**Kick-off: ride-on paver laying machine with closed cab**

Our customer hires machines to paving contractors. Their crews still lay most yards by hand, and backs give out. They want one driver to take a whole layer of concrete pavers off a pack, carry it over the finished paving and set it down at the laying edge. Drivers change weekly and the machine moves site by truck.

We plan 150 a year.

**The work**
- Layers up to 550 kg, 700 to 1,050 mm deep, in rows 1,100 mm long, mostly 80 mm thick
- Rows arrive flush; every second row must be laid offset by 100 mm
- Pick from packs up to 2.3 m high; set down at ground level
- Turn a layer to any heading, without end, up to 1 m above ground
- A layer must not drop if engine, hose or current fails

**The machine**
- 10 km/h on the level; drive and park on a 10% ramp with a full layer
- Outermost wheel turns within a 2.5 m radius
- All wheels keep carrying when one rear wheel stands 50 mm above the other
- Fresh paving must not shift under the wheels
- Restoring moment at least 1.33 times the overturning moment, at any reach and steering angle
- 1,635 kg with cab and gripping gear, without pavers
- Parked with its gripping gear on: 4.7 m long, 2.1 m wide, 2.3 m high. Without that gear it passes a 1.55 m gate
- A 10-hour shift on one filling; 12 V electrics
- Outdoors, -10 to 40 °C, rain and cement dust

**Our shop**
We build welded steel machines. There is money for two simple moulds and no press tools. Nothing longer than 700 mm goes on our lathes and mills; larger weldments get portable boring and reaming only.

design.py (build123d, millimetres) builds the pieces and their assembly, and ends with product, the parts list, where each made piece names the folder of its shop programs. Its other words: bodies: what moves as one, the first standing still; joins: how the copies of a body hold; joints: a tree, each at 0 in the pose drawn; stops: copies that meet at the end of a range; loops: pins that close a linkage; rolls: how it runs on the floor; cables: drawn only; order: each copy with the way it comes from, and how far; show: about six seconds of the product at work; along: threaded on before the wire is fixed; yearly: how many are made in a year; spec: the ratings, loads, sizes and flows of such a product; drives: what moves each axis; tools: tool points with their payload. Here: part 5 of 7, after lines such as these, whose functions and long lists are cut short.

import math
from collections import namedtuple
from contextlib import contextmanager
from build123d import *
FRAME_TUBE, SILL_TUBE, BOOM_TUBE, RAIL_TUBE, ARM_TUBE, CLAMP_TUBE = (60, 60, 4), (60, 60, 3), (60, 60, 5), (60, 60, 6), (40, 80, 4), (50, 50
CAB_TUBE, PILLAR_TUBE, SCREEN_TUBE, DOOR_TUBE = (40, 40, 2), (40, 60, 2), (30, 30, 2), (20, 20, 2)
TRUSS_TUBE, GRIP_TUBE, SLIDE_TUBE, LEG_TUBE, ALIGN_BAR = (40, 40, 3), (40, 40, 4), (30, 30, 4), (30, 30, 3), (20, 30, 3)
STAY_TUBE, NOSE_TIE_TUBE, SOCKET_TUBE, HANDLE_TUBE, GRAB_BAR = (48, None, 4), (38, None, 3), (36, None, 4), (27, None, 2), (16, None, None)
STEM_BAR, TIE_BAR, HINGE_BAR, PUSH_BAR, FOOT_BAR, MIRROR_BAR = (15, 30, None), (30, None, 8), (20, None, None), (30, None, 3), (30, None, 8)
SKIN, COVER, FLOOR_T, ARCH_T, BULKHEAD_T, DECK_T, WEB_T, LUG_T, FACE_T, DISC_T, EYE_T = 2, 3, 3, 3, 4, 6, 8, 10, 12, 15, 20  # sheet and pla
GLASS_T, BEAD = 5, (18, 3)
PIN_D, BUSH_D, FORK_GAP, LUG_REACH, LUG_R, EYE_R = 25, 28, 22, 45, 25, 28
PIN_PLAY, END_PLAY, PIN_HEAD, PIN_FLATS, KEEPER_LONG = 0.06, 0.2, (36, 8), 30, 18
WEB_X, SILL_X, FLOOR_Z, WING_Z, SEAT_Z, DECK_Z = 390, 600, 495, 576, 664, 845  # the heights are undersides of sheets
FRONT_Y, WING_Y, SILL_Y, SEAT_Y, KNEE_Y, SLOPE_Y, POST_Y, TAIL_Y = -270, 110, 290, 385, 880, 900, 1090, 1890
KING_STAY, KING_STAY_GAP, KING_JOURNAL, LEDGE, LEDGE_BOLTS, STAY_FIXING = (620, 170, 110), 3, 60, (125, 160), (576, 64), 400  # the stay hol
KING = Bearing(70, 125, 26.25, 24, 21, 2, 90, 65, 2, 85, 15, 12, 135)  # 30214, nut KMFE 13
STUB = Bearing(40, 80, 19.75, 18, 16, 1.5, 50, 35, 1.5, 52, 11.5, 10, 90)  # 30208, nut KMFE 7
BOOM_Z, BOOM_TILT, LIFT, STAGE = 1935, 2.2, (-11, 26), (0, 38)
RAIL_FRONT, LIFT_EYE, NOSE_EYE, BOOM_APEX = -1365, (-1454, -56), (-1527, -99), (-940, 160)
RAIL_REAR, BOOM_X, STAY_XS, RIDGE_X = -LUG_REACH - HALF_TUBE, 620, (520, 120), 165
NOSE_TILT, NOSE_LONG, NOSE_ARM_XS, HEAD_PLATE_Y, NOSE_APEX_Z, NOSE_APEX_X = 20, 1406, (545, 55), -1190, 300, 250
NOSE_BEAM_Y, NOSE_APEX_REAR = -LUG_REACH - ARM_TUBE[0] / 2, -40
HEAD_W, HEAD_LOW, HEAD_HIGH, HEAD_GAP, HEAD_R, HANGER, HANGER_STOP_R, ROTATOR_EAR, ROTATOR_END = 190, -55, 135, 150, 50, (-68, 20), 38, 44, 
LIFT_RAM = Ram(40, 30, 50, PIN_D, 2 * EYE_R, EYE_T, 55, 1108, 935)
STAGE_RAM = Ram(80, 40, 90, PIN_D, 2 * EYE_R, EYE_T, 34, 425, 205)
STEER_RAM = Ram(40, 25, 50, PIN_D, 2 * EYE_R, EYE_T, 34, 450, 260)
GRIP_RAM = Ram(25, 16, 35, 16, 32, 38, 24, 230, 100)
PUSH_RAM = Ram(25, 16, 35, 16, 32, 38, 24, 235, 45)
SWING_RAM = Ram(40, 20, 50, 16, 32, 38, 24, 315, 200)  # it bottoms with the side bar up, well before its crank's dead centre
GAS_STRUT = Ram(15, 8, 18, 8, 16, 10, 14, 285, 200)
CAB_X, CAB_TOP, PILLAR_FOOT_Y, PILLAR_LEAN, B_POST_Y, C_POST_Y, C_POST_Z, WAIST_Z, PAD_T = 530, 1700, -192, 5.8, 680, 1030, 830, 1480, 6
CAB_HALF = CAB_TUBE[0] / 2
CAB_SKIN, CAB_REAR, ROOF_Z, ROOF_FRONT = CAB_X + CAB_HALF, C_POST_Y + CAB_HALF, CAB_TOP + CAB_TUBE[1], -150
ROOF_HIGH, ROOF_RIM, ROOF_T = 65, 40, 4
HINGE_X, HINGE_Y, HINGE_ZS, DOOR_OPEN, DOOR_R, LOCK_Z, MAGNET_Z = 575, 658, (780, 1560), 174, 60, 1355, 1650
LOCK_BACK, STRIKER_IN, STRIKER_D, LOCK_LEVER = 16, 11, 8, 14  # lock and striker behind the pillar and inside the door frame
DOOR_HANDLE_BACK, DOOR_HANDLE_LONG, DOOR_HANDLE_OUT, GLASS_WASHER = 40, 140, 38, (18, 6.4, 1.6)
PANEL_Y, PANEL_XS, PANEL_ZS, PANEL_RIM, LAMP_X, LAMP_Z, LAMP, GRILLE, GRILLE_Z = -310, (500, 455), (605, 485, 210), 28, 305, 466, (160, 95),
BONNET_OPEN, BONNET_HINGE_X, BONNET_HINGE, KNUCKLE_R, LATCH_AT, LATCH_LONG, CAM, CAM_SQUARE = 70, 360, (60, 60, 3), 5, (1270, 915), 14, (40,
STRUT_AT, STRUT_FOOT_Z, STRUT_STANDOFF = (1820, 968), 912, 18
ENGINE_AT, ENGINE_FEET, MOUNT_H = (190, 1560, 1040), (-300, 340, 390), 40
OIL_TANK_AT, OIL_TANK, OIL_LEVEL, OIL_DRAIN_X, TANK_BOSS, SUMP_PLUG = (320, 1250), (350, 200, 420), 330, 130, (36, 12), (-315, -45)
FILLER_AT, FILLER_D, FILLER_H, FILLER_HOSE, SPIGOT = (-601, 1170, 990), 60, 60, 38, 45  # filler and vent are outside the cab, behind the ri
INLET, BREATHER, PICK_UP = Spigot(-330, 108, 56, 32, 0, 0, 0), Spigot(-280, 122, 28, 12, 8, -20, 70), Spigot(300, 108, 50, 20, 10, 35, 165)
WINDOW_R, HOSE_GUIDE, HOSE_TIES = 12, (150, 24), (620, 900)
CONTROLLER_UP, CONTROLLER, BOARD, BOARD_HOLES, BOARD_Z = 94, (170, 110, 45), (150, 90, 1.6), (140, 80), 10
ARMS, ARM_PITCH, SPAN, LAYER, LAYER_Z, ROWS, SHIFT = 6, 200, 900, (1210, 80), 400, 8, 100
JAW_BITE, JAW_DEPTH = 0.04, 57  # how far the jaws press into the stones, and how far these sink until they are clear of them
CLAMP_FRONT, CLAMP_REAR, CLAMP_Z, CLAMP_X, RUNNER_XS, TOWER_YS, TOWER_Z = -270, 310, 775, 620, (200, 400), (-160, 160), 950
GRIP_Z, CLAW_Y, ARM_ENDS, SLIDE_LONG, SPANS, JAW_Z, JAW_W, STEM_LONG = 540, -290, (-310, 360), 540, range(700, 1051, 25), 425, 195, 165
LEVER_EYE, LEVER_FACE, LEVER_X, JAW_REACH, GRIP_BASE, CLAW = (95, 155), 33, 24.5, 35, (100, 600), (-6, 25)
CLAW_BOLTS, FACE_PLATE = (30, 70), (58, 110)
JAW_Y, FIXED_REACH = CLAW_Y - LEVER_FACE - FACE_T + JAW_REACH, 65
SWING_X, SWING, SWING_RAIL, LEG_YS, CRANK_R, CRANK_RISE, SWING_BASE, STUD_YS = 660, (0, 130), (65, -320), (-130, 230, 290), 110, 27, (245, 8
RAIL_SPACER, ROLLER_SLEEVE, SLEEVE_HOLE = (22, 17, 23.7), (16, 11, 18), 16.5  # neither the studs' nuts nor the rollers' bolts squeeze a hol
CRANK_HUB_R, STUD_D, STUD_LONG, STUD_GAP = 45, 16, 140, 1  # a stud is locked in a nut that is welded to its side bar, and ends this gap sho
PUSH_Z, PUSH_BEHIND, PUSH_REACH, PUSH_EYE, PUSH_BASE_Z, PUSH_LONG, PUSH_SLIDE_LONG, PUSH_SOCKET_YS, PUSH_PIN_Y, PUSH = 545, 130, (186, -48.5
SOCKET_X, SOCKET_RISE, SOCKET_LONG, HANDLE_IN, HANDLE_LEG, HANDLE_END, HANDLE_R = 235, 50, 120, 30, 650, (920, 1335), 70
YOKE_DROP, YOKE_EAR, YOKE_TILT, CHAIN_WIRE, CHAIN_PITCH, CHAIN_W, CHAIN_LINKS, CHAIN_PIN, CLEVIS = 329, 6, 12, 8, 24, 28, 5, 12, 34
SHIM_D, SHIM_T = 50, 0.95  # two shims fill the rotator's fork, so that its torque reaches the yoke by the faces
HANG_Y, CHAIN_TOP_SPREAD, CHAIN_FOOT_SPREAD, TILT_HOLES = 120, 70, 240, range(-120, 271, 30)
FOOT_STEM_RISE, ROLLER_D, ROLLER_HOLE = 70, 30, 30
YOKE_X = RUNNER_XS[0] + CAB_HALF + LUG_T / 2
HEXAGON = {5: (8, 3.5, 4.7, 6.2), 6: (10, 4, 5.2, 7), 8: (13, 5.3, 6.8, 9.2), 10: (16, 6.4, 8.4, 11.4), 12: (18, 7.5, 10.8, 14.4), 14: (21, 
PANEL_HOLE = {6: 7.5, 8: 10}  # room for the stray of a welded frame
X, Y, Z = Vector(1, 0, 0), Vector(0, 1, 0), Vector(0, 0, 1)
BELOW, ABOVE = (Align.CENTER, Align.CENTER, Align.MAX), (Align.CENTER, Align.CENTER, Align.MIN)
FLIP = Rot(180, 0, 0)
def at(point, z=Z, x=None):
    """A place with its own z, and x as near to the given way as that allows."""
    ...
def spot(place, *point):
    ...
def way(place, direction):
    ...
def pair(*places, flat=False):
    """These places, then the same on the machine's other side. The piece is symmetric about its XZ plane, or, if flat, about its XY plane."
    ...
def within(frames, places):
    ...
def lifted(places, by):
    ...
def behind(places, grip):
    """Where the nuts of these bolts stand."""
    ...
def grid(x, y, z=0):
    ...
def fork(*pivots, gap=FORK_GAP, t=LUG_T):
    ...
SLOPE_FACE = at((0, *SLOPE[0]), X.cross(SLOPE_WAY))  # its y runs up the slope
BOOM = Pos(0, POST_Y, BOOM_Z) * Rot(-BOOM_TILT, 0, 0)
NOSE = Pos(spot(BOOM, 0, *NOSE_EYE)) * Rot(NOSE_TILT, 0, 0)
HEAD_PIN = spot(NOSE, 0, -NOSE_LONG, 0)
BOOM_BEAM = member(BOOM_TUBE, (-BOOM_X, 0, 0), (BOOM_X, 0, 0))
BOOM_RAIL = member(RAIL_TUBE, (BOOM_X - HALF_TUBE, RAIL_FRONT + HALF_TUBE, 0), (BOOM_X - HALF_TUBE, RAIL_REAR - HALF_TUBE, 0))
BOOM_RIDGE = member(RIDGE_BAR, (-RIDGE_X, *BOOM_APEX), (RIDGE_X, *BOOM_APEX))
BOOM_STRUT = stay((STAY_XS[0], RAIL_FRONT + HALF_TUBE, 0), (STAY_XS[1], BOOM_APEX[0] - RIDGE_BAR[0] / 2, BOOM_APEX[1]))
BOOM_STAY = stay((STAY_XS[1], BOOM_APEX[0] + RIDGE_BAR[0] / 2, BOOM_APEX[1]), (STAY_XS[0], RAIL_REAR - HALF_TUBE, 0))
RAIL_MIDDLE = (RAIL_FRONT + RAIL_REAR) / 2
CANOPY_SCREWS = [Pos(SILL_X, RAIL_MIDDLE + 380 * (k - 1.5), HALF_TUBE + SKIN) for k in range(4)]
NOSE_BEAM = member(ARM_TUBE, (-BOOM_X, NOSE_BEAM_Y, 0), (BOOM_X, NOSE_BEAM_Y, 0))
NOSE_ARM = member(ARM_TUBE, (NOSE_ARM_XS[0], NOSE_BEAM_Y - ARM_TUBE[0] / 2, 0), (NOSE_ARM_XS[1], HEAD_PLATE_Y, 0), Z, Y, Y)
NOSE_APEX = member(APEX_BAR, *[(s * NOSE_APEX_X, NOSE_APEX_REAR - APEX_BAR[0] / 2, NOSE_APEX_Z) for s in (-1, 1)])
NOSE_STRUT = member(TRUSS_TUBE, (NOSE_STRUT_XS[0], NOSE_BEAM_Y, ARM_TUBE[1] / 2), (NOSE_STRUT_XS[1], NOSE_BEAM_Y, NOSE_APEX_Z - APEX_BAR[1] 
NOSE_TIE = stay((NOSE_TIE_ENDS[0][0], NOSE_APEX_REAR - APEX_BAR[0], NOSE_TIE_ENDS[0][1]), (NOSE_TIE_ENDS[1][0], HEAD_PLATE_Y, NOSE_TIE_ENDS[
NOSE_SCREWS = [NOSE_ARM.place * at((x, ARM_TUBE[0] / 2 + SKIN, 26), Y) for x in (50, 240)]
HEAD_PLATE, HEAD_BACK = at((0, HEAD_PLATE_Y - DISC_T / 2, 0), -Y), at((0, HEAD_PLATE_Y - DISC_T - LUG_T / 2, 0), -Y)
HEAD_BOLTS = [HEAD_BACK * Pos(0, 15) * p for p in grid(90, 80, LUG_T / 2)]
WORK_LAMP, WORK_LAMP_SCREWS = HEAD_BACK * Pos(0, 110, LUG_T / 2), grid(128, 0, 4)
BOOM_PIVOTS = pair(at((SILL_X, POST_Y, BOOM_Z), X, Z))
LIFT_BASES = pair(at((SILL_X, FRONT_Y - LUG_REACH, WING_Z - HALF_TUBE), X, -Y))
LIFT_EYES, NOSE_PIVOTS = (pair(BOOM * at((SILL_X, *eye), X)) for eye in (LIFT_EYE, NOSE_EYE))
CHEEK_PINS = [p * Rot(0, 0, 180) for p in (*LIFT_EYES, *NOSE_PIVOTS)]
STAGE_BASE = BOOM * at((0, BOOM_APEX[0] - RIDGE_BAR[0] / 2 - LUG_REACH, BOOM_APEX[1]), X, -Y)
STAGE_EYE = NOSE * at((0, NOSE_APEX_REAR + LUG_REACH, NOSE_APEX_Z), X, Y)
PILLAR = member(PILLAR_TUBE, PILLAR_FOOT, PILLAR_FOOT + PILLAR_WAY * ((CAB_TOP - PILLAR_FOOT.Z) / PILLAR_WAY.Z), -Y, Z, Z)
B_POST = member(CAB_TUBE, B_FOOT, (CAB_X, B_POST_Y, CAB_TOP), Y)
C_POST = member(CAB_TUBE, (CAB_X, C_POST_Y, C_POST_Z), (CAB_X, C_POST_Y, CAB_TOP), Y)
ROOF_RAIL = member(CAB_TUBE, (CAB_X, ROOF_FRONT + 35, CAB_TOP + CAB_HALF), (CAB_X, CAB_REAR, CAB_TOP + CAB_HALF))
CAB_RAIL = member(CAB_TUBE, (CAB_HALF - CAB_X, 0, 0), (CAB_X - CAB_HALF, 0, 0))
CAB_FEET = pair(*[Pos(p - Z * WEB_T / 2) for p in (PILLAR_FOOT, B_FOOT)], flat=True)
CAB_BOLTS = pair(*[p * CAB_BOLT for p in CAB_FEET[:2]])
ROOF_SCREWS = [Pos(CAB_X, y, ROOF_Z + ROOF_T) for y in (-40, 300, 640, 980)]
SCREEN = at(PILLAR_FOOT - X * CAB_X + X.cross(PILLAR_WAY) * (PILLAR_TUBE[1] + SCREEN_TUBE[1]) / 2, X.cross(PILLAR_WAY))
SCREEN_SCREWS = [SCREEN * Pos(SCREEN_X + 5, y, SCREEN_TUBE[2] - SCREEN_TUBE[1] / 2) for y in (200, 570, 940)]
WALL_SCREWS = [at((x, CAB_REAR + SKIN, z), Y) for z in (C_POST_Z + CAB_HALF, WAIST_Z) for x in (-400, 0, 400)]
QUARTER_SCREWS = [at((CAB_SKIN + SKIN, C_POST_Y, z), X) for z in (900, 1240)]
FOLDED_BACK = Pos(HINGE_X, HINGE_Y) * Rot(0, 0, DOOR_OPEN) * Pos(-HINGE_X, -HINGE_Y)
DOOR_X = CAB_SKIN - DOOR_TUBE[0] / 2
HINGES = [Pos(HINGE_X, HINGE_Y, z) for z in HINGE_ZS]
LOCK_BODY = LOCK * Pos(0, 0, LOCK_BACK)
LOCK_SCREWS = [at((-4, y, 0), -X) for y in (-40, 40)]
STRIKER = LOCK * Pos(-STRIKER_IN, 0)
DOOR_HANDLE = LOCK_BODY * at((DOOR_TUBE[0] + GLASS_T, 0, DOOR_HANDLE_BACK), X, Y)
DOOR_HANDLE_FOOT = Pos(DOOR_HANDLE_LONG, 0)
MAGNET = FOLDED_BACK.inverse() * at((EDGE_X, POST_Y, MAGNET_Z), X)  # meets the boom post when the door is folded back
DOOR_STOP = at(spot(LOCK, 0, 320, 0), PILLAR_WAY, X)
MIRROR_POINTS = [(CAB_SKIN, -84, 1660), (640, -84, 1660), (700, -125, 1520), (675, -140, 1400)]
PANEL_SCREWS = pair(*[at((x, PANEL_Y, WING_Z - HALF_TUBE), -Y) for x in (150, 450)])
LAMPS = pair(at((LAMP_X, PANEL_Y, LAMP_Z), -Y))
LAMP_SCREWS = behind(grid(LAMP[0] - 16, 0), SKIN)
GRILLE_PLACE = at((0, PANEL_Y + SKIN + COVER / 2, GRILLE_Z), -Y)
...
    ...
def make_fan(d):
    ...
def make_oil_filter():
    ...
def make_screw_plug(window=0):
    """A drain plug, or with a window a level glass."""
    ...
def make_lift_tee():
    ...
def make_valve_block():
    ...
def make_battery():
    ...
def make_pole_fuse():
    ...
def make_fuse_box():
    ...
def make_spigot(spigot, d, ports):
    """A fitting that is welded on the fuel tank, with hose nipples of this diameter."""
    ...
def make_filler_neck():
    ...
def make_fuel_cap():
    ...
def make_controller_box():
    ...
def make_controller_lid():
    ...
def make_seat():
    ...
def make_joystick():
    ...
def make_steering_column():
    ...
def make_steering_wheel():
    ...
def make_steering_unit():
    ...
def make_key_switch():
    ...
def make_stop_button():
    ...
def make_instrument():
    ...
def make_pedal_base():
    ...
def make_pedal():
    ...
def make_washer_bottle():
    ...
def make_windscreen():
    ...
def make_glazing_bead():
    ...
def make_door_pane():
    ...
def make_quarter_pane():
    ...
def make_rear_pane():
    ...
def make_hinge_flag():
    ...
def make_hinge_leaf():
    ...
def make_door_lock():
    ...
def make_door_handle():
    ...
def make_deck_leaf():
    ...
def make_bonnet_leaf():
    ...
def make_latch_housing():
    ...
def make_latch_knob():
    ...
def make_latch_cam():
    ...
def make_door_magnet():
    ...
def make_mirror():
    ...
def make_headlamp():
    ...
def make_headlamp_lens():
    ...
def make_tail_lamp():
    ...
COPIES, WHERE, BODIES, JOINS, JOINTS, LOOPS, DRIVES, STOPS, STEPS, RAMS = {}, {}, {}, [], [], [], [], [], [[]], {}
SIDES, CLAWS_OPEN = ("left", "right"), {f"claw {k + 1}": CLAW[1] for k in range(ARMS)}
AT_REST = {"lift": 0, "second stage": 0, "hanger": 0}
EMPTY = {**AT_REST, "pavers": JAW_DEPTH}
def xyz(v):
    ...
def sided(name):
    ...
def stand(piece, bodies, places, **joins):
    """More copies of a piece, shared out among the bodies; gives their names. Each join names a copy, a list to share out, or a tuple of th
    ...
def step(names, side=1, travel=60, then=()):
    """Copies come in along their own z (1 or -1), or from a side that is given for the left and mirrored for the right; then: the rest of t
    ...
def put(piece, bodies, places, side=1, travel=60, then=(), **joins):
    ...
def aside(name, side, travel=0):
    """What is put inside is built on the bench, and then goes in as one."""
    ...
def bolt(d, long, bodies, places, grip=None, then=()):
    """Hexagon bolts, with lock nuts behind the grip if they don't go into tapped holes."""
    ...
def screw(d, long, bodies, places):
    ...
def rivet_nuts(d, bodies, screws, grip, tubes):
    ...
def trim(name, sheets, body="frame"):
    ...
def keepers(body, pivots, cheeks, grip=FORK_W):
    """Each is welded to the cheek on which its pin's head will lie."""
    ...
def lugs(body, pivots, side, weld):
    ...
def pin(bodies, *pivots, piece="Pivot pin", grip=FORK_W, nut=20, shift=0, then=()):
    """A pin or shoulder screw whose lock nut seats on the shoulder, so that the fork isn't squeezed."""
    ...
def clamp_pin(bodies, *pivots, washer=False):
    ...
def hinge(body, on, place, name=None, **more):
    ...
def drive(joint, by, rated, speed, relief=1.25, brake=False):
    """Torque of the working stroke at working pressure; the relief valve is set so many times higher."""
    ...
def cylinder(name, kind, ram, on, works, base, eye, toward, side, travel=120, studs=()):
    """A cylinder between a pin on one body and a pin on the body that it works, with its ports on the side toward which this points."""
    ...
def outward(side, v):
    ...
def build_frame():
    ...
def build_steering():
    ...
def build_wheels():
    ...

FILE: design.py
def build_engine_bay():
    f = "frame"
    studs = stand("Gas strut stud", [f, "bonnet"], [STRUT_FOOT, STRUT_EYE])
    strut = cylinder("gas strut", "Gas strut", GAS_STRUT, f, "bonnet", STRUT_FOOT, STRUT_EYE, Z, Z, studs=studs)
    screw(8, 16, f, STRUT_FOOT * Pos(0, 0, STRUT_STANDOFF + DECK_T))
    STOPS.append({"joint": "bonnet", "at": BONNET_OPEN, "between": strut})
    put("Tail lamp", f, TAIL_LAMPS, -1)
    screw(6, 16, f, within(TAIL_LAMPS, TAIL_LAMP_BOLTS))
    put("Battery", f, BATTERY_PLACE, 1, 250)
    put("Pole fuse", f, BATTERY_PLACE * BATTERY_POLES[0], 1, 20, clamp="Battery-1")
    put("Battery strap", f, BATTERY_PLACE, 1, 250)
    put("Valve block", f, VALVES, 1, 250)
    bolt(8, 20, f, within(BATTERY_PLACE, BATTERY_BOLTS))
    bolt(8, 25, f, within(VALVES, VALVE_BOLTS))
    put("Engine mount", f, MOUNTS)
    bolt(10, 20, f, behind(MOUNTS, DECK_T))
    with aside("power pack", Z, 700):
        put("Engine", f, ENGINE)
        put("Travel pump", f, PUMP)
        bolt(12, 35, f, within(PUMP, PUMP_BOLTS))
        put("Gear pump", f, GEAR_PUMP)
        bolt(10, 30, f, within(GEAR_PUMP, GEAR_PUMP_BOLTS))
        for piece, place in (("Air cleaner", AIR_CLEANER), ("Silencer", SILENCER)):
            put(piece, f, place)
            bolt(8, 20, f, within(place, CANISTER_BOLTS))
    bolt(10, 25, f, lifted(MOUNTS, MOUNT_H + LUG_T))
    for core, place, size, fan, fan_place, d in (("Radiator", RADIATOR, RADIATOR_SIZE, "Fan", FAN, FAN_D), ("Oil cooler", OIL_COOLER, OIL_COOLER_SIZE, "Cooler fan", OIL_FAN, OIL_FAN_D)):
        with aside(core.lower(), Z, 600):
            put(core, f, place)
            put(fan, f, fan_place)
            screw(6, 16, f, within(fan_place, fan_screws(d)))
        bolt(8, 20, f, within(place, cooler_bolts(size)))
    with aside("oil tank", Z, 500):
        back = put("Oil tank back", f, OIL_TANK_PLACE)
        front = put("Oil tank front", f, OIL_TANK_PLACE, -Y, 220, weld=back)
        for plug, place, wall in (("Drain plug", OIL_DRAIN, back), ("Level glass", OIL_GLASS, front)):
            put("Tank boss", f, OIL_TANK_PLACE * place, weld=wall)
            put(plug, f, OIL_TANK_PLACE * place * Pos(0, 0, TANK_BOSS[1]), 1, 20)
        studs = within(OIL_FILTER, OIL_FILTER_STUDS)
        put("Weld stud", f, studs, weld=back)
        put("Oil filter", f, OIL_FILTER, 1, 400)
        put("Lock nut M6", f, lifted(studs, 8), 1, 80)
    bolt(8, 20, f, within(OIL_TANK_PLACE, OIL_TANK_BOLTS))
    put("Fuse box", f, FUSE_BOX, 1, 200)
    screw(6, 12, f, within(FUSE_BOX, FUSE_BOLTS))


def build_driver_place():
    f = "frame"
    with aside("controller", way(SLOPE_FACE, Z), 300):
        put("Controller box", f, CONTROLLER_PLACE)
        put("Controller board", f, CONTROLLER_PLACE * Pos(0, 0, BOARD_Z))
        screw(3, 8, f, within(CONTROLLER_PLACE, BOARD_SCREWS))
        put("Controller lid", f, CONTROLLER_PLACE)
        screw(4, 12, f, within(CONTROLLER_PLACE, LID_SCREWS))
    screw(6, 16, f, within(CONTROLLER_PLACE, CONTROLLER_BOLTS))
    with aside("fuel tank", Z, 320):
        tank = put("Fuel tank", f, FUEL_PLACE)
        for piece, spigot in (("Tank inlet", INLET), ("Tank breather", BREATHER), ("Fuel pick-up", PICK_UP)):  # hot-plate welded
            place = FUEL_PLACE * on_tank(spigot)
            put(piece, f, place, way(place, down_tube(spigot, 0) - down_tube(spigot, 1)), spigot.long + 20, weld=tank)
    put("Tank strap", f, FUEL_STRAPS, 1, 300)
    bolt(8, 20, f, within(FUEL_STRAPS, STRAP_BOLTS))
    put("Fuel cap", f, FILLER, 1, 30)
    with aside("seat", Z, 320):
        trim("Seat", put("Seat box", f, Location()))
        step(stand("Seat", f, SEAT) + stand("Joystick", "joystick", JOYSTICK))
        bolt(8, 20, f, within(SEAT, SEAT_BOLTS))
    bolt(8, 20, f, SEAT_BOX_BOLTS)
    with aside("console", Z, 200):
        back = put("Console back", f, CONSOLE_PLACE)
        put("Console front", f, CONSOLE_PLACE, -Y, 220, weld=back)
        put("Steering unit", f, COLUMN, -1, 520)
        step(stand("Steering column", f, COLUMN) + stand("Steering wheel", "steering wheel", STEERING_WHEEL), Z)
        for place in COLUMN_BOLTS:
            bolt(10, 25, f, COLUMN * place, then=[X * math.copysign(250, place.position.X)])
        put("Key switch", f, KEY)
        put("Stop button", f, STOP)
        put("Panel nut", f, behind([KEY, STOP], COVER), 1, 200, [Y * 50, Z * -320])
        put("Instrument", f, GAUGE)
        put("Instrument nut", f, behind([GAUGE], COVER), 1, 200, [Y * 50, Z * -320])
    bolt(8, 20, f, within(CONSOLE_PLACE, CONSOLE_BOLTS), then=[(0, -220, 200)])
    pedals = ["lift pedal", "travel pedal"]
    put("Grommet", f, within(PEDALS, [PEDAL_HOLE]), 1, 10, snap="Floor-1")
    step(stand("Pedal base", f, PEDALS) + stand("Pedal", pedals, within(PEDALS, [PEDAL_PIVOT])), Z)
    bolt(8, 20, f, within(PEDALS, PEDAL_BOLTS))
    put("Washer bottle", f, BOTTLE)
    screw(6, 16, f, BOTTLE * BOTTLE_BOLT)
    hinge("steering wheel", f, STEERING_WHEEL, holds_by="hand")
    hinge("joystick", f, JOYSTICK * at((0, 0, 0), X), range=[-20, 20], holds_by="hand")  # one of its two axes
    for pedal, place in zip(pedals, PEDALS):
        hinge(pedal, f, place * PEDAL_PIVOT * at((0, 0, 0), X), range=[-12, 12], holds_by="hand")


def on_doors(place, flat=True):
    left, right = pair(place, flat=flat)
    return [FOLDED_BACK * left, right]


def build_cab(boom_posts):
    f, doors = "frame", sided("door")
    beside = lambda x: at((x, 0, 0), X)
    put("Cab pad", f, within(Pos(0, 0, -(WEB_T + PAD_T) / 2), CAB_FEET), Z)
    with aside("cab", Z, 1500):
        rails = put("Roof rail", f, pair(ROOF_RAIL.place))
        put("Header", f, [Pos(0, y, CAB_TOP + CAB_HALF) * CAB_RAIL.place for y in (ROOF_FRONT + 65, C_POST_Y)], Z, weld=tuple(rails))
        pillars = [put(f"{side.title()} pillar", f, place, -Z, weld=rail)[0] for side, place, rail in zip(SIDES, pair(PILLAR.place), rails)]
        posts = put("Door post", f, pair(B_POST.place, flat=True), -Z, weld=rails)
        rear = put("Rear post", f, pair(C_POST.place, flat=True), -Z, weld=rails)
        wall_rails = put("Wall rail", f, [Pos(0, C_POST_Y, z) * CAB_RAIL.place for z in (WAIST_Z, C_POST_Z + CAB_HALF)], Y, weld=tuple(rear))
        put("Cab foot", f, CAB_FEET, -Z, weld=[pillars[0], posts[0], pillars[1], posts[1]])
        stops = put("Door stop", f, pair(DOOR_STOP, flat=True), Y, weld=pillars)
        put("Striker", f, pair(STRIKER), 1, 20, weld=pillars)
        arms = [put(f"{side.title()} mirror arm", f, Location(), outward(side, X), weld=pillar)[0] for side, pillar in zip(SIDES, pillars)]
        frames = []
        for k, (door, post) in enumerate(zip(doors, posts)):
            with aside(door, outward(SIDES[k], X), 100):
                frame, = put(f"{SIDES[k].title()} door frame", door, on_doors(beside(DOOR_X))[k])
                put("Grab rail", door, on_doors(beside(DOOR_X - (DOOR_TUBE[0] + GRAB_BAR[0]) / 2))[k], -1 if k == 0 else 1, weld=frame)
                flags = stand("Hinge flag", f, [pair(h, flat=True)[k] for h in HINGES], weld=post)
                step(flags + stand("Hinge leaf", door, [on_doors(h)[k] for h in HINGES], weld=frame), -X if k == 0 else X)
            frames.append(frame)
        for screws, grip, tubes in ((pair(*SCREEN_SCREWS), SCREEN_TUBE[2], pillars), (WALL_SCREWS, SKIN, wall_rails[::-1]), (pair(*QUARTER_SCREWS), SKIN, rear), (pair(*ROOF_SCREWS), ROOF_T, rails)):
            rivet_nuts(6, f, screws, grip, tubes)
        for k, (door, frame) in enumerate(zip(doors, frames)):
            screws = [on_doors(LOCK_BODY * s, False)[k] for s in LOCK_SCREWS]
            rivet_nuts(4, door, screws, 4, frame)
            pane = put("Door pane", door, on_doors(beside(CAB_SKIN + GLASS_T / 2))[k], Y if k == 0 else X, 1000, glue=frame)
            put("Door magnet", door, on_doors(MAGNET, False)[k], -1, 15, glue=pane)
            handle = on_doors(DOOR_HANDLE, False)[k]
            nut, foot = behind([handle, handle * DOOR_HANDLE_FOOT], GLASS_T)
            put("Door handle", door, handle, 1, 45)
            put("Handle nut", door, nut, 1, 40)
            put("Glass washer", door, foot, 1, 10)
            screw(6, 16, door, foot * Pos(0, 0, GLASS_WASHER[2]))
            lock = on_doors(LOCK_BODY, False)[k]
            put("Door lock", door, lock, 1, 15, [way(lock, X) * -60])
            screw(4, 16, door, screws)
        screen = put("Screen frame", f, SCREEN, 1, 100)
        put("Screw M6x20", f, pair(*SCREEN_SCREWS), 1, 55)
        bead = put("Glazing bead", f, SCREEN * Pos(0, 0, SCREEN_TUBE[1] / 2), glue=screen)
        put("Windscreen", f, SCREEN * Pos(0, 0, SCREEN_TUBE[1] / 2 + BEAD[1]), glue=bead)
        put("Rear wall", f, at((0, CAB_REAR + SKIN / 2, 0), -Y), Y)
        put("Rear pane", f, at((0, CAB_REAR + 2, 0), -Y), Y, glue=(wall_rails[0], *rear))
        put("Quarter panel", f, pair(beside(CAB_SKIN + SKIN / 2), flat=True), X, 10, [Z * 1300])
        screw(6, 20, f, WALL_SCREWS + pair(*QUARTER_SCREWS))
        put("Quarter pane", f, pair(beside(CAB_SKIN + GLASS_T / 2), flat=True), X, 10, [Z * 1300], glue=(posts, rear, rails))
        put("Cab roof", f, Pos(0, 0, ROOF_Z))
        screw(6, 20, f, pair(*ROOF_SCREWS))
        put("Mirror", f, pair(at(MIRROR_POINTS[-1], Vector(MIRROR_POINTS[-1]) - Vector(MIRROR_POINTS[-2]))), clamp=arms)
    for place in CAB_BOLTS:  # in by the open door
        bolt(10, 35, f, place, WEB_T + PAD_T + FLOOR_T, [(0, 300 - place.position.Y, 1360 - place.position.Z), X * (900 - place.position.X)])
    for k, (door, limits) in enumerate(zip(doors, ((-DOOR_OPEN, 0), (0, DOOR_OPEN)))):
        hinge(door, f, at(pair(HINGES[0])[k].position, -Z if k else Z), range=list(limits), holds_by="hand")  # held shut by its lock and open by its magnet
        shut, folded_back = limits
        STOPS.extend([{"joint": door, "at": shut, "between": [frames[k], stops[k]]}, {"joint": door, "at": folded_back, "between": [f"Door magnet-{k + 1}", boom_posts[k]]}])


def build_panels():
    f = "frame"
    put("Panel spacer", f, lifted(PANEL_SCREWS, -SKIN))
    with aside("front panel", -Y, 150):
        put("Front panel", f, Location())
        put("Grille", f, GRILLE_PLACE, Y)
        screw(5, 12, f, GRILLE_SCREWS)
        put("Lock nut M5", f, behind(GRILLE_SCREWS, SKIN + COVER), 1, 10)
        step(stand("Headlamp", f, LAMPS) + stand("Headlamp lens", f, LAMPS))
        screw(5, 10, f, within(LAMPS, LAMP_SCREWS))
    screw(8, 60, f, PANEL_SCREWS)


def build_bonnet():
    b, (fixed, moving) = "bonnet", (within(BONNET_HINGES, screws) for screws in HINGE_SCREWS)
    with aside(b, Y, 900):
        bonnet = put("Bonnet", b, Location())
        put("Tail panel", b, at((0, TAIL_Y - SKIN / 2, 0), -Y), Y, weld=bonnet)
        trim("Bonnet", bonnet, b)
        step(stand("Deck leaf", "frame", BONNET_HINGES) + stand("Bonnet leaf", b, BONNET_HINGES))
        screw(6, 16, b, moving)
        put("Lock nut M6", b, behind(moving, BONNET_HINGE[2] + SKIN), 1, 15)
        latch = step(stand("Latch housing", b, LATCH) + stand("Latch knob", "bonnet latch", LATCH))
        put("Panel nut", b, behind([LATCH], SKIN), 1, 30)
        put("Latch cam", "bonnet latch", LATCH * Pos(0, 0, -LATCH_LONG - END_PLAY), -1, 20)
        screw(5, 10, "bonnet latch", LATCH * CAM_SCREW)
    screw(6, 12, "frame", fixed)
    outside = STRUT_EYE * Pos(0, 0, STRUT_STANDOFF + SKIN)
    put("Strut washer", b, outside, 1, 10)
    screw(8, 12, b, outside * Pos(0, 0, 2))
    hinge(b, "frame", BONNET_AXIS, range=[0, BONNET_OPEN], after={"bonnet latch": -90}, holds_by="hand")
    hinge("bonnet latch", b, LATCH, range=[-90, 0], holds_by=latch)
    STOPS.append({"joint": b, "at": 0, "between": [*bonnet, "Bonnet pad-1"]})


def build_boom():
    with aside("boom", Z, 300):
        beams = put("Boom beam", "boom", [BOOM * Pos(0, y) * BOOM_BEAM.place for y in (RAIL_FRONT, RAIL_REAR)])
        rails = put("Boom rail", "boom", [BOOM * Pos(0, RAIL_MIDDLE) * Rot(0, 0, turn) * Pos(0, -RAIL_MIDDLE) * BOOM_RAIL.place for turn in (0, 180)], X, weld=tuple(beams))
        struts = put("Boom strut", "boom", pair(BOOM * BOOM_STRUT.place, flat=True), Y, weld=beams[0])
        ridge, = put("Boom ridge", "boom", BOOM * BOOM_RIDGE.place, Y, weld=struts)
        put("Boom stay", "boom", pair(BOOM * BOOM_STAY.place, flat=True), way(BOOM, Z), 100, weld=(ridge, beams[1]))
        lugs("boom", [STAGE_BASE], -Y, ridge)
        keepers("boom", CHEEK_PINS, put("Boom cheek", "boom", fork(*pair(NOSE_PIVOTS[0], flat=True)), way(BOOM, -Y), weld=beams[0]))
        eyes = put("Boom eye", "boom", pair(BOOM * at((SILL_X, 0, 0), X)), Y, weld=beams[1])
        put("Hose guide", "boom", HOSE_GUIDES, weld=beams)
        put("Bush", "boom", BOOM_PIVOTS, 1, 30, press=eyes)
        put("Square plug", "boom", pair(*[BOOM * at((BOOM_X, y, 0), X) for y in (RAIL_FRONT, RAIL_REAR)]), 1, 20, press=beams * 2)
    pin("frame", *BOOM_PIVOTS)
    for side, base, eye in zip(SIDES, LIFT_BASES, LIFT_EYES):
        unit = cylinder(f"{side} lift", "Lift cylinder", LIFT_RAM, "frame", "boom", base, eye, Y, [(0, -20, -25), Y * -200])
    pin("frame", *LIFT_BASES)
    pin("boom", *CHEEK_PINS[:2])
    hinge("boom", "frame", at(BOOM.position, -X), "lift", range=list(LIFT))
    drive("lift", unit, 28500, 9, relief=1)

    with aside("nose", -Y, 300):
        beam, = put("Nose beam", "nose", NOSE * NOSE_BEAM.place)
        forward = way(NOSE, -Y)
        arms = [put(f"{side.title()} nose arm", "nose", place, forward, weld=beam)[0] for side, place in zip(SIDES, pair(NOSE * NOSE_ARM.place))]
        struts = put("Nose strut", "nose", pair(NOSE * NOSE_STRUT.place, flat=True), way(NOSE, Z), weld=beam)
        ridge, = put("Nose ridge", "nose", NOSE * NOSE_APEX.place, way(NOSE, Z), weld=struts)
        ties = put("Nose tie", "nose", pair(NOSE * NOSE_TIE.place, flat=True), forward, weld=ridge)
        put("Nose plate", "nose", NOSE * HEAD_PLATE, weld=(arms, ties))
        lugs("nose", [STAGE_EYE], Y, ridge)
        eyes = put("Nose eye", "nose", pair(NOSE * at((SILL_X, 0, 0), X)), Y, weld=beam)
        rivet_nuts(6, "nose", within(NOSE, pair(*NOSE_SCREWS)), SKIN, arms)
        put("Bush", "nose", NOSE_PIVOTS, 1, 30, press=eyes)
        put("Oblong plug", "nose", pair(NOSE * at((BOOM_X, NOSE_BEAM_Y, 0), X)), 1, 20, press=beam)
    pin("boom", *CHEEK_PINS[2:])
    unit = cylinder("stage", "Stage cylinder", STAGE_RAM, "boom", "nose", STAGE_BASE, STAGE_EYE, -Z, Z)
    pin(["boom", "nose"], STAGE_BASE, STAGE_EYE)
    hinge("nose", "boom", at(NOSE.position, -X), "second stage", range=list(STAGE))
    drive("second stage", unit, 15600, 15, relief=1)  # at the 150 bar of its relief valve
    STEPS[-1].append({"put": stand("Cable tie", "nose", [pair(NOSE * NOSE_ARM.place)[1] * Pos(s, 0) for s in HOSE_TIES], tie=arms[1]), "in_place": "tied"})
    put("Nose cover", "nose", NOSE, 1, 400)
    screw(6, 20, "nose", within(NOSE, pair(*NOSE_SCREWS)))
    put("Canopy", "boom", BOOM, Z, 300)
    screw(6, 12, "boom", within(BOOM, pair(*CANOPY_SCREWS)))

    with aside("head", forward, 100):
        plate = put("Head plate", "nose", NOSE * HEAD_BACK)
        cheeks = put("Head cheek", "nose", fork(NOSE * at((0, -NOSE_LONG, 0), X), gap=HEAD_GAP), forward, weld=plate)
        keepers("nose", [at(HEAD_PIN, X)], cheeks, HEAD_GAP + 2 * LUG_T)
        stops = put("Hanger stop", "nose", HANGER_STOPS, Z, 120, weld=tuple(cheeks))
    discs = put("Friction disc", "nose", pair(at(HEAD_PIN + X * HEAD_GAP / 2, -X)), -Z, glue=cheeks)
    put("Washer M12", "nose", within(NOSE, HEAD_BOLTS), 1, 10)
    bolt(12, 25, "nose", lifted(within(NOSE, HEAD_BOLTS), 2.5))
    put("Work lamp", "nose", NOSE * WORK_LAMP)
    screw(6, 12, "nose", within(NOSE * WORK_LAMP, WORK_LAMP_SCREWS))
    unit = step(stand("Rotator", "head", ROTATOR) + stand("Rotator shaft", "rotor", ROTATOR), -Z, 150)
    pin("nose", at(HEAD_PIN, X), piece="Head pin", grip=HEAD_GAP + 2 * LUG_T)
    put("Hose coupler", "rotor", within(ROTATOR, UNION_PORTS), 1, 20)
    hinge("head", "nose", at(HEAD_PIN, -X), "hanger", range=list(HANGER), after={"lift": LIFT[1], "second stage": STAGE[1]}, holds_by=[discs[0], unit[0]])
    STOPS.extend({"joint": "hanger", "at": limit, "between": [unit[0], stop]} for limit, stop in zip(HANGER, stops))
    hinge("rotor", "head", ROTATOR, "rotator")
    drive("rotator", unit, 800, 90)


def build_clamp_frame():
    c, ys = "clamp", (CLAMP_FRONT, CLAMP_REAR)
    on = lambda *places: within(CLAMP, places)
    beams = put("Clamp beam", c, on(*[Pos(0, y) * CLAMP_BEAM.place for y in ys]))
    runners = put("Runner", c, on(*pair(*[Pos(x, 0) * RUNNER.place for x in RUNNER_XS])), Z, weld=tuple(beams))
    posts = put("Tower post", c, on(*pair(*[Pos(RUNNER_XS[0], y) * TOWER_POST.place for y in TOWER_YS])), Z, weld=runners[::2])
    put("Tower tie", c, on(*[Pos(0, y) * TOWER_TIE.place for y in TOWER_YS]), Z, weld=(posts[:2], posts[2:]))
    put("Tilt bar", c, on(*pair(at((YOKE_X, 0, CHAIN_FOOT_Z), X))), 1, weld=posts)
    put("Cylinder lug", c, fork(*on(*SWING_BASES), gap=TRUSS_TUBE[0]), X, 100, weld=posts[1::2])
    put("Hinge lug", c, on(*pair(*[Pos(0, y + s * LUG_T / 2) * SWING_PIVOT for y, s in zip(SWING_ENDS, (-1, 1))])), X, 110, weld=beams * 2)
    put("Handle socket", c, on(*pair(*[Pos(0, y) * SOCKET.place for y in ys], flat=True)), Z, weld=beams * 2)
    put("Foot stem", c, on(*pair(FOOT_STEM.place)), -Z, weld=runners[::2])
    hanger = put("Push hanger", c, CLAMP * PUSH_HANGER.place, -Z, weld=beams[1])
    put("Push socket", c, CLAMP * PUSH_SOCKET.place, -Z, weld=hanger)
    rivet_nuts(8, c, [CLAMP * arm * plate * p for plate in HANGERS for arm in ARM_PLACES for p in HANGER_BOLTS], WEB_T, beams)
    feet = on(*pair(Pos(RUNNER_XS[0], 0, LAYER_Z + LAYER[1])))
    with aside("depth feet", -Z, 60):
        put("Depth foot", c, feet)
        put("Nut M16", c, behind(lifted(feet, FOOT_STEM_RISE), 0), Z, 70)
    put("Clamp valve", c, CLAMP * CLAMP_VALVE, -1)
    put("Screw M8x20", c, within(CLAMP * CLAMP_VALVE, CLAMP_VALVE_SCREWS), 1, 70)


def build_push_down():
    c, body, pivot, base, eye = "clamp", "push-down", *within(CLAMP, [PUSH_PIVOT, PUSH_BASE, PUSH_EYE_PLACE])
    with aside(body, Y, 340):
        slide = put("Push slide", c, CLAMP * PUSH_SLIDE.place)
        post = put("Push post", c, CLAMP * PUSH_POST.place, Y, weld=slide)
        put("Cylinder lug", c, fork(base, gap=TRUSS_TUBE[0]), -Y, 100, weld=post)
        put("Claw bush", c, pivot, 1, 50, press=post)
        with aside("push levers", -Z, 150):
            levers = put("Push lever", body, fork(pivot, gap=2 * LEVER_X - WEB_T, t=WEB_T))
            bar = put("Push bar", body, CLAMP * PUSH_ROD.place, X, 1200, weld=levers)
            put("Round plug", body, pair(CLAMP * PUSH_ROD.place * at((0, 0, 0), -X)), 1, 20, press=bar)
        unit = cylinder("push", "Push cylinder", PUSH_RAM, c, body, base, eye, -Y, -Y)
        clamp_pin(body, pivot, eye, washer=True)
        clamp_pin(c, base)
    pin(c, CLAMP * PUSH_PIN, piece="Shoulder screw 12x40", grip=GRIP_TUBE[0], nut=10)
    hinge(body, c, pivot * FLIP, range=list(PUSH), after={**EMPTY, **CLAWS_OPEN})
    drive(body, unit, 370, 18)

def build_claw(body, face, jaw):
    with aside(f"claw {len(COPIES.get('Claw stem', [])) + 1}", way(face, Z), 60):
        stem = put("Claw stem", body, face * STEM.place)
        put(jaw, body, face * at((0, JAW_Z + LUG_T / 2 - GRIP_Z + 10, 0), Y), -1, weld=stem)
    put("Claw strap", body, within(face, grid(0, CLAW_BOLTS[1], STEM_BAR[1])))
    put("Claw bolt", body, within(face, CLAW_SCREWS))


def build_arm(number, arm_place):
    c, claw, on = "clamp", f"claw {number}", CLAMP * arm_place
    front, rear = within(on, CLAW_FACES)
    with aside(f"arm {number}", -Z, 320):
        arm = put("Grip arm", c, on * ARM.place)
        put("Arm hanger", c, within(on, HANGERS), Z, weld=arm)
        put("Cylinder lug", c, fork(on * GRIP_FOOT, gap=GRIP_TUBE[0]), Z, weld=arm)
        put("Claw bush", c, on * CLAW_PIVOT, 1, 50, press=arm)
        with aside(f"lever {number}", -Y, 200):
            seat = put("Claw seat", claw, front)
            put("Claw lever", claw, fork(on * CLAW_PIVOT, gap=2 * LEVER_X - WEB_T, t=WEB_T), Y, weld=seat)
        unit = cylinder(f"grip {number}", "Grip cylinder", GRIP_RAM, c, claw, on * GRIP_FOOT, on * GRIP_EYE, Z, Z, 300)
        clamp_pin(claw, on * CLAW_PIVOT, on * GRIP_EYE, washer=True)
        clamp_pin(c, on * GRIP_FOOT)
        build_claw(claw, front, "Straight jaw")
    bolt(8, 30, c, within(within(on, HANGERS), HANGER_BOLTS))
    with aside(f"slide {number}", Y, 450):
        slide = put("Grip slide", c, on * SLIDE.place)
        put("Claw seat", c, rear, weld=slide)
        build_claw(c, rear, "Tapered jaw")
    pin(c, on * SPAN_PIN * Rot(180 * (number > ARMS / 2), 0, 0), piece="Shoulder screw 12x40", grip=GRIP_TUBE[0], nut=10)
    hinge(claw, c, on * CLAW_PIVOT * FLIP, range=list(CLAW), after=EMPTY)  # it stops on the stones at 0, and closes further only when they are gone
    drive(claw, unit, 500, 25)  # as it grips


def build_side_bar(k):
    side, body = SIDES[k], f"{SIDES[k]} side bar"
    here = lambda *places, flat=False: within(CLAMP, pair(*places, flat=flat)[k * len(places):(k + 1) * len(places)])
    along = lambda *ys: [Pos(0, y) * SWING_PIVOT for y in ys]
    with aside(body, outward(side, X), 250):
        tube = put("Swing tube", body, here(SWING_TUBE.place))
        put("Swing crank", body, here(*fork(*along(TOWER_YS[1]), gap=TRUSS_TUBE[0]), flat=True)[:1], Y, 250, weld=tube)
        put("Swing crank", body, here(*fork(*along(TOWER_YS[1]), gap=TRUSS_TUBE[0]), flat=True)[1:], Y, 250, weld=tube)
        ends = [here(*along(y - s * (1 + EYE_T / 2))) for y, s in zip(SWING_ENDS, (-1, 1))]
        caps = [put("Swing cap", body, end, Y * s, weld=tube) for end, s in zip(ends, (-1, 1))]
        legs = put("Swing leg", body, here(*[Pos(0, y) * SWING_LEG.place for y in LEG_YS], flat=True), -Z, weld=tube)
        put("Swing rail", body, here(SWING_RAIL_BAR.place), -Z, weld=legs)
        for end, cap, s in zip(ends, caps, (-1, 1)):
            put("Swing bush", body, end, Y * s, 30, press=cap)
        studs = here(*STUDS)
        to = lambda x: lifted(studs, x - STUDS[0].position.X)
        for place, s in zip(to(RAIL_X), (-1, 1)):
            put("Rail spacer", body, place, Y * s, 80)
        with aside(f"{side} bar", outward(side, -X), 80):
            bar = put("Side bar", body, here(SIDE_BAR.place, flat=True))
            put("Weld nut M16", body, to(BAR_X + ALIGN_BAR[0] / 2), weld=bar)
            rollers = here(*ROLLER_BOLTS[k::2])
            put("Shifting roller", body, lifted(rollers, -ALIGN_BAR[2]), -1)
            put("Roller sleeve", body, rollers, 1, 20)
            bolt(10, 35, body, lifted(rollers, ROLLER_SLEEVE[2]))
            put("Stud", body, studs)
            put("Nut M16", body, to(BAR_X + ALIGN_BAR[0] / 2 + HEXAGON[STUD_D][2]), 1, 120)
            put("Nut M16", body, behind(to(RAIL_X - LEG_TUBE[0] / 2), 0), -1, 70)
        put("Nut M16", body, to(RAIL_X + LEG_TUBE[0] / 2), 1, 30)
    put("Hinge rod", "clamp", here(SWING_ROD.place), -Y, 700)
    put("Rod washer", "clamp", here(*ROD_WASHERS), 1, 20)
    bolt(12, 25, "clamp", lifted(here(*ROD_WASHERS), 3))
    base, eye = CLAMP * SWING_BASES[k], CLAMP * SWING_EYES[k]
    unit = cylinder(f"{side} swing", "Swing cylinder", SWING_RAM, "clamp", body, base, eye, Z, [outward(side, X * 50), Z * 150])
    clamp_pin(["clamp", body], base, eye)
    hinge(body, "clamp", here(SWING_PIVOT, flat=True)[0], range=list(SWING))
    drive(body, unit, 590, 90)  # where it meets the stones, at 90 bar: 1,840 N on the bar


def build_clamp():
    c = "clamp"
    with aside("clamp", -Z, 200):
        build_clamp_frame()
        build_push_down()
        for number, place in enumerate(ARM_PLACES, 1):
            build_arm(number, place)
        for k in range(2):
            build_side_bar(k)
        for turn, side in zip((0, 180), SIDES):
            put("Handle", c, CLAMP * Pos(0, (CLAMP_FRONT + CLAMP_REAR) / 2) * Rot(0, 0, turn) * Pos(0, -(CLAMP_FRONT + CLAMP_REAR) / 2), outward(side, SOCKET_WAY), SOCKET_LONG)
        pin(c, *within(CLAMP, pair(*[Pos(0, y) * SOCKET_BOLT for y in (CLAMP_FRONT, CLAMP_REAR)])), piece="Shoulder screw 8x40", grip=40, nut=6, shift=-20)
        put("Chain sling", c, within(CLAMP, [at(top.position, top.position - foot.position, Y) for top, foot in zip(CHAIN_TOPS, CHAIN_FEET)]))
        pin(c, *within(CLAMP, CHAIN_FEET), piece="Shoulder screw 12x30", grip=3 * LUG_T, nut=10, shift=END_PLAY / 2)
        with aside("yoke", Z, 100):
            yoke = put("Yoke", c, YOKE)
            put("Chain spreader", c, within(CLAMP, pair(at((YOKE_X, HANG_Y, CHAIN_TOP), X))), weld=yoke)
            put("Bush", c, YOKE, 1, 30, press=yoke)
        pin(c, *within(CLAMP, CHAIN_TOPS), piece="Shoulder screw 12x30", grip=3 * LUG_T, nut=10, shift=END_PLAY / 2)
    put("Yoke shim", "rotor", fork(YOKE, gap=FORK_GAP - 2 * SHIM_T, t=SHIM_T), -Z, 60)
    pin("rotor", YOKE, then=[Y * 200])
    hinge(c, "rotor", YOKE, "yoke", range=[-YOKE_TILT, YOKE_TILT], holds_by="load")
    STOPS.extend({"joint": "yoke", "at": s * YOKE_TILT, "between": [*yoke, "Rotator shaft-1"]} for s in (1, -1))
    put("Paver layer", "pavers", CLAMP * Pos(0, JAW_Y, LAYER_Z), -1, 100)
    JOINTS.append({"name": "pavers", "type": "slide", "on": c, "moves": "pavers", "at": xyz(spot(CLAMP, 0, 0, LAYER_Z)), "axis": xyz(-Z), "range": [0, JAW_DEPTH], "comes_out": True,
                   "after": {**AT_REST, **CLAWS_OPEN}, "holds_by": ["Straight jaw-1", "Paver layer-1"]})


BOOM_POSTS = build_frame()
build_steering()
build_wheels()
build_engine_bay()
build_driver_place()
build_cab(BOOM_POSTS)
build_panels()
build_bonnet()
build_boom()
build_clamp()


def copies(piece, solid):
    return [place * solid for place in COPIES[piece]]


if __name__ == "__main__":
    assembly = Compound(children=[
        *copies("Side plate", make_side_plate()),  # Side plate
        *copies("Cross beam", make_cross_beam()),  # Cross beam
        *copies("Axle plate", make_axle_plate()),  # Axle plate
        *copies("Bulkhead", make_bulkhead()),  # Bulkhead
        *copies("Kingpin plate", make_kingpin_plate()),  # Kingpin plate
        *copies("Kingpin", make_kingpin()),  # Kingpin
        *copies("Tie boss", make_tie_boss()),  # Tie boss
        *copies("Hose tray", make_hose_tray()),  # Hose tray
        *copies("Lug", make_lug()),  # Lug
        *copies("Pin keeper", make_pin_keeper()),  # Pin keeper
        *copies("Stay ledge", make_stay_ledge()),  # Stay ledge
        *copies("Floor", make_floor()),  # Floor
        *copies("Weld nut M8", make_weld_nut(8)),  # Weld nut M8
        *copies("Weld nut M6", make_weld_nut(6)),  # Weld nut M6
        *copies("Front beam", make_front_beam()),  # Front beam
        *copies("Sill", make_sill()),  # Sill
        *copies("Sill riser", make_sill_riser()),  # Sill riser
        *copies("Boom post", make_boom_post()),  # Boom post
        *copies("Deck", make_deck()),  # Deck
        *copies("Strut lug", make_strut_lug()),  # Strut lug
        *copies("Bonnet catch", make_bonnet_catch()),  # Bonnet catch
        *copies("Filler bracket", make_filler_bracket()),  # Filler bracket
        *copies("Post cap", make_post_cap()),  # Post cap
        *copies("Left wing", make_left_wing()),  # Left wing
        *copies("Right wing", make_right_wing()),  # Right wing
        *copies("Wheel arch", make_wheel_arch()),  # Wheel arch
        *copies("Rivet nut M8", make_rivet_nut(8)),  # Rivet nut M8
        *copies("Axle trim", make_edge_trim("Axle")),  # Axle trim
        *copies("Lamp trim", make_edge_trim("Lamp")),  # Lamp trim
        *copies("Filler trim", make_edge_trim("Filler")),  # Filler trim
        *copies("Side trim", make_edge_trim("Side")),  # Side trim
        *copies("Console trim", make_edge_trim("Console")),  # Console trim
        *copies("Slope trim", make_edge_trim("Slope")),  # Slope trim
        *copies("Valve trim", make_edge_trim("Valve")),  # Valve trim
        *copies("Pump trim", make_edge_trim("Pump")),  # Pump trim
        *copies("Lift tee", make_lift_tee()),  # Lift tee
        *copies("Bonnet pad", make_rubber_foot()),  # Bonnet pad
        *copies("Bearing housing", make_bearing_housing()),  # Bearing housing
        *copies("Link web", make_link_web()),  # Link web
        *copies("Link flange", make_link_flange()),  # Link flange
        *copies("Steering arm", make_steering_arm()),  # Steering arm
        *copies("Grease nipple", make_grease_nipple()),  # Grease nipple
        *copies("Kingpin bearing cone", make_bearing_cone(KING)),  # Kingpin bearing cone
        *copies("Kingpin bearing cup", make_bearing_cup(KING)),  # Kingpin bearing cup
        *copies("Kingpin seal", make_shaft_seal(KING, KING.collar)),  # Kingpin seal
        *copies("Journal seal", make_shaft_seal(KING, KING_JOURNAL)),  # Journal seal
        *copies("Kingpin nut", make_bearing_nut(KING)),  # Kingpin nut
        *copies("Kingpin cap", make_grease_cap(KING)),  # Kingpin cap
        *copies("Tie rod", make_tie_rod()),  # Tie rod
        *copies("Rod end", make_rod_end()),  # Rod end
        *copies("Rod end ball", make_rod_end_ball()),  # Rod end ball
        *copies("Jam nut", make_jam_nut()),  # Jam nut
        *copies("Axle beam", make_axle_beam()),  # Axle beam
        *copies("Turntable pin", make_turntable_pin()),  # Turntable pin
        *copies("Carrier hanger", make_carrier_hanger()),  # Carrier hanger
        *copies("Counterweight", make_counterweight()),  # Counterweight
        *copies("Tail weight", make_tail_weight()),  # Tail weight
        *copies("Kingpin stay", make_kingpin_stay()),  # Kingpin stay
        *copies("Steering cylinder barrel", make_barrel(STEER_RAM)),  # Steering cylinder barrel
        *copies("Steering cylinder rod", make_rod(STEER_RAM)),  # Steering cylinder rod
        *copies("Pivot pin", make_pivot_pin()),  # Pivot pin
        *copies("Carrier plate", make_carrier_plate()),  # Carrier plate
        *copies("Carrier cheek", make_carrier_cheek()),  # Carrier cheek
        *copies("Stub axle", make_stub_axle()),  # Stub axle
        *copies("Mudguard", make_mudguard()),  # Mudguard
        *copies("Bush", make_sleeve(BUSH_D, PIN_D, EYE_T, Align.CENTER)),  # Bush
        *copies("Rear hub", make_rear_hub()),  # Rear hub
        *copies("Hub bearing cone", make_bearing_cone(STUB)),  # Hub bearing cone
        *copies("Hub bearing cup", make_bearing_cup(STUB)),  # Hub bearing cup
        *copies("Hub seal", make_shaft_seal(STUB, STUB.collar)),  # Hub seal
        *copies("Hub nut", make_bearing_nut(STUB)),  # Hub nut
        *copies("Hub cap", make_grease_cap(STUB)),  # Hub cap
        *copies("Balance bar", make_balance_bar()),  # Balance bar
        *copies("Balance spacer", make_balance_spacer()),  # Balance spacer
        *copies("Wheel motor", make_wheel_motor()),  # Wheel motor
        *copies("Motor hub", make_motor_hub()),  # Motor hub
        *copies("Rim", make_rim()),  # Rim
        *copies("Tyre", make_tyre()),  # Tyre
        *copies("Gas strut barrel", make_barrel(GAS_STRUT, hydraulic=False)),  # Gas strut barrel
        *copies("Gas strut rod", make_rod(GAS_STRUT, hydraulic=False)),  # Gas strut rod
        *copies("Gas strut stud", make_strut_stud()),  # Gas strut stud
        *copies("Battery", make_battery()),  # Battery
        *copies("Pole fuse", make_pole_fuse()),  # Pole fuse
        *copies("Battery strap", make_battery_strap()),  # Battery strap
        *copies("Valve block", make_valve_block()),  # Valve block
        *copies("Engine mount", make_engine_mount()),  # Engine mount
        *copies("Engine", make_engine()),  # Engine
        *copies("Travel pump", make_travel_pump()),  # Travel pump
        *copies("Gear pump", make_gear_pump()),  # Gear pump
        *copies("Air cleaner", make_air_cleaner()),  # Air cleaner
        *copies("Silencer", make_silencer()),  # Silencer
        *copies("Radiator", make_radiator()),  # Radiator
        *copies("Fan", make_fan(FAN_D)),  # Fan
        *copies("Oil cooler", make_oil_cooler()),  # Oil cooler
        *copies("Cooler fan", make_fan(OIL_FAN_D)),  # Cooler fan
        *copies("Oil tank back", make_oil_tank_back()),  # Oil tank back
        *copies("Oil tank front", make_oil_tank_front()),  # Oil tank front
        *copies("Tank boss", make_sleeve(TANK_BOSS[0], 22, TANK_BOSS[1])),  # Tank boss
        *copies("Drain plug", make_screw_plug()),  # Drain plug
        *copies("Level glass", make_screw_plug(window=16)),  # Level glass
        *copies("Weld stud", make_weld_stud()),  # Weld stud
        *copies("Oil filter", make_oil_filter()),  # Oil filter
        *copies("Fuse box", make_fuse_box()),  # Fuse box
        *copies("Tail lamp", make_tail_lamp()),  # Tail lamp
        *copies("Fuel tank", make_fuel_tank()),  # Fuel tank
        *copies("Filler neck", make_filler_neck()),  # Filler neck
        *copies("Tank inlet", make_spigot(INLET, FILLER_HOSE, [INLET_PORT])),  # Tank inlet
        *copies("Tank breather", make_spigot(BREATHER, 8, [BREATHER_PORT])),  # Tank breather
        *copies("Fuel pick-up", make_spigot(PICK_UP, 8, PICK_UP_PORTS)),  # Fuel pick-up
        *copies("Fuel cap", make_fuel_cap()),  # Fuel cap
        *copies("Tank strap", make_tank_strap()),  # Tank strap
        *copies("Controller box", make_controller_box()),  # Controller box
        *copies("Controller board", make_controller_board()),  # Controller board
        *copies("Controller lid", make_controller_lid()),  # Controller lid
        *copies("Seat box", make_seat_box()),  # Seat box
        *copies("Seat trim", make_edge_trim("Seat")),  # Seat trim
        *copies("Seat", make_seat()),  # Seat
        *copies("Joystick", make_joystick()),  # Joystick
        *copies("Console back", make_console_back()),  # Console back
        *copies("Console front", make_console_front()),  # Console front
        *copies("Steering unit", make_steering_unit()),  # Steering unit
        *copies("Steering column", make_steering_column()),  # Steering column
        *copies("Steering wheel", make_steering_wheel()),  # Steering wheel
        *copies("Key switch", make_key_switch()),  # Key switch
        *copies("Stop button", make_stop_button()),  # Stop button
        *copies("Panel nut", make_sleeve(30, 22, 6)),  # Panel nut
        *copies("Instrument", make_instrument()),  # Instrument
        *copies("Instrument nut", make_sleeve(60, 52, 8)),  # Instrument nut
        *copies("Grommet", make_grommet()),  # Grommet
        *copies("Pedal base", make_pedal_base()),  # Pedal base
        *copies("Pedal", make_pedal()),  # Pedal
        *copies("Washer bottle", make_washer_bottle()),  # Washer bottle
        *copies("Cab pad", make_cab_pad()),  # Cab pad
        *copies("Roof rail", make_roof_rail()),  # Roof rail
        *copies("Header", make_header()),  # Header
        *copies("Left pillar", make_left_pillar()),  # Left pillar
        *copies("Right pillar", make_right_pillar()),  # Right pillar
        *copies("Door post", make_door_post()),  # Door post
        *copies("Rear post", make_rear_post()),  # Rear post
        *copies("Wall rail", make_wall_rail()),  # Wall rail
        *copies("Cab foot", make_cab_foot()),  # Cab foot
        *copies("Door stop", make_door_stop()),  # Door stop
        *copies("Striker", make_sleeve(STRIKER_D, 0, LOCK_BACK + 4)),  # Striker
        *copies("Left mirror arm", make_left_mirror_arm()),  # Left mirror arm
        *copies("Right mirror arm", make_right_mirror_arm()),  # Right mirror arm
        *copies("Left door frame", make_left_door_frame()),  # Left door frame
        *copies("Grab rail", make_grab_rail()),  # Grab rail
        *copies("Hinge flag", make_hinge_flag()),  # Hinge flag
        *copies("Hinge leaf", make_hinge_leaf()),  # Hinge leaf
        *copies("Right door frame", make_right_door_frame()),  # Right door frame
        *copies("Rivet nut M6", make_rivet_nut(6)),  # Rivet nut M6
        *copies("Rivet nut M4", make_rivet_nut(4)),  # Rivet nut M4
        *copies("Door pane", make_door_pane()),  # Door pane
        *copies("Door magnet", make_door_magnet()),  # Door magnet
        *copies("Door lock", make_door_lock()),  # Door lock
        *copies("Door handle", make_door_handle()),  # Door handle
        *copies("Handle nut", make_sleeve(32, 22, 7)),  # Handle nut
        *copies("Glass washer", make_sleeve(*GLASS_WASHER)),  # Glass washer
        *copies("Screen frame", make_screen_frame()),  # Screen frame
        *copies("Glazing bead", make_glazing_bead()),  # Glazing bead
        *copies("Windscreen", make_windscreen()),  # Windscreen
        *copies("Rear wall", make_rear_wall()),  # Rear wall
        *copies("Rear pane", make_rear_pane()),  # Rear pane
        *copies("Quarter panel", make_quarter_panel()),  # Quarter panel
        *copies("Quarter pane", make_quarter_pane()),  # Quarter pane
        *copies("Cab roof", make_cab_roof()),  # Cab roof
        *copies("Mirror", make_mirror()),  # Mirror
        *copies("Panel spacer", make_sleeve(20, PANEL_HOLE[8], FRONT_Y - PANEL_Y - SKIN, BELOW)),  # Panel spacer
        *copies("Front panel", make_front_panel()),  # Front panel
        *copies("Grille", make_grille()),  # Grille
        *copies("Headlamp", make_headlamp()),  # Headlamp
        *copies("Headlamp lens", make_headlamp_lens()),  # Headlamp lens
        *copies("Bonnet", make_bonnet()),  # Bonnet
        *copies("Tail panel", make_tail_panel()),  # Tail panel
        *copies("Bonnet trim", make_bonnet_trim()),  # Bonnet trim
        *copies("Deck leaf", make_deck_leaf()),  # Deck leaf
        *copies("Bonnet leaf", make_bonnet_leaf()),  # Bonnet leaf
        *copies("Latch housing", make_latch_housing()),  # Latch housing
        *copies("Latch knob", make_latch_knob()),  # Latch knob
        *copies("Latch cam", make_latch_cam()),  # Latch cam
        *copies("Strut washer", make_sleeve(24, 8.4, 2)),  # Strut washer
        *copies("Boom beam", make_boom_beam()),  # Boom beam
        *copies("Boom rail", make_boom_rail()),  # Boom rail
        *copies("Boom strut", make_boom_strut()),  # Boom strut
        *copies("Boom ridge", make_boom_ridge()),  # Boom ridge
        *copies("Boom stay", make_boom_stay()),  # Boom stay
        *copies("Boom cheek", make_boom_cheek()),  # Boom cheek
        *copies("Boom eye", make_boom_eye()),  # Boom eye
        *copies("Hose guide", make_hose_guide()),  # Hose guide
        *copies("Square plug", make_tube_plug(BOOM_TUBE)),  # Square plug
        *copies("Lift cylinder barrel", make_barrel(LIFT_RAM)),  # Lift cylinder barrel
        *copies("Lift cylinder rod", make_rod(LIFT_RAM)),  # Lift cylinder rod
        *copies("Nose beam", make_nose_beam()),  # Nose beam
        *copies("Left nose arm", make_left_nose_arm()),  # Left nose arm
        *copies("Right nose arm", make_right_nose_arm()),  # Right nose arm
        *copies("Nose strut", make_nose_strut()),  # Nose strut
        *copies("Nose ridge", make_nose_ridge()),  # Nose ridge
        *copies("Nose tie", make_nose_tie()),  # Nose tie
        *copies("Nose plate", make_nose_plate()),  # Nose plate
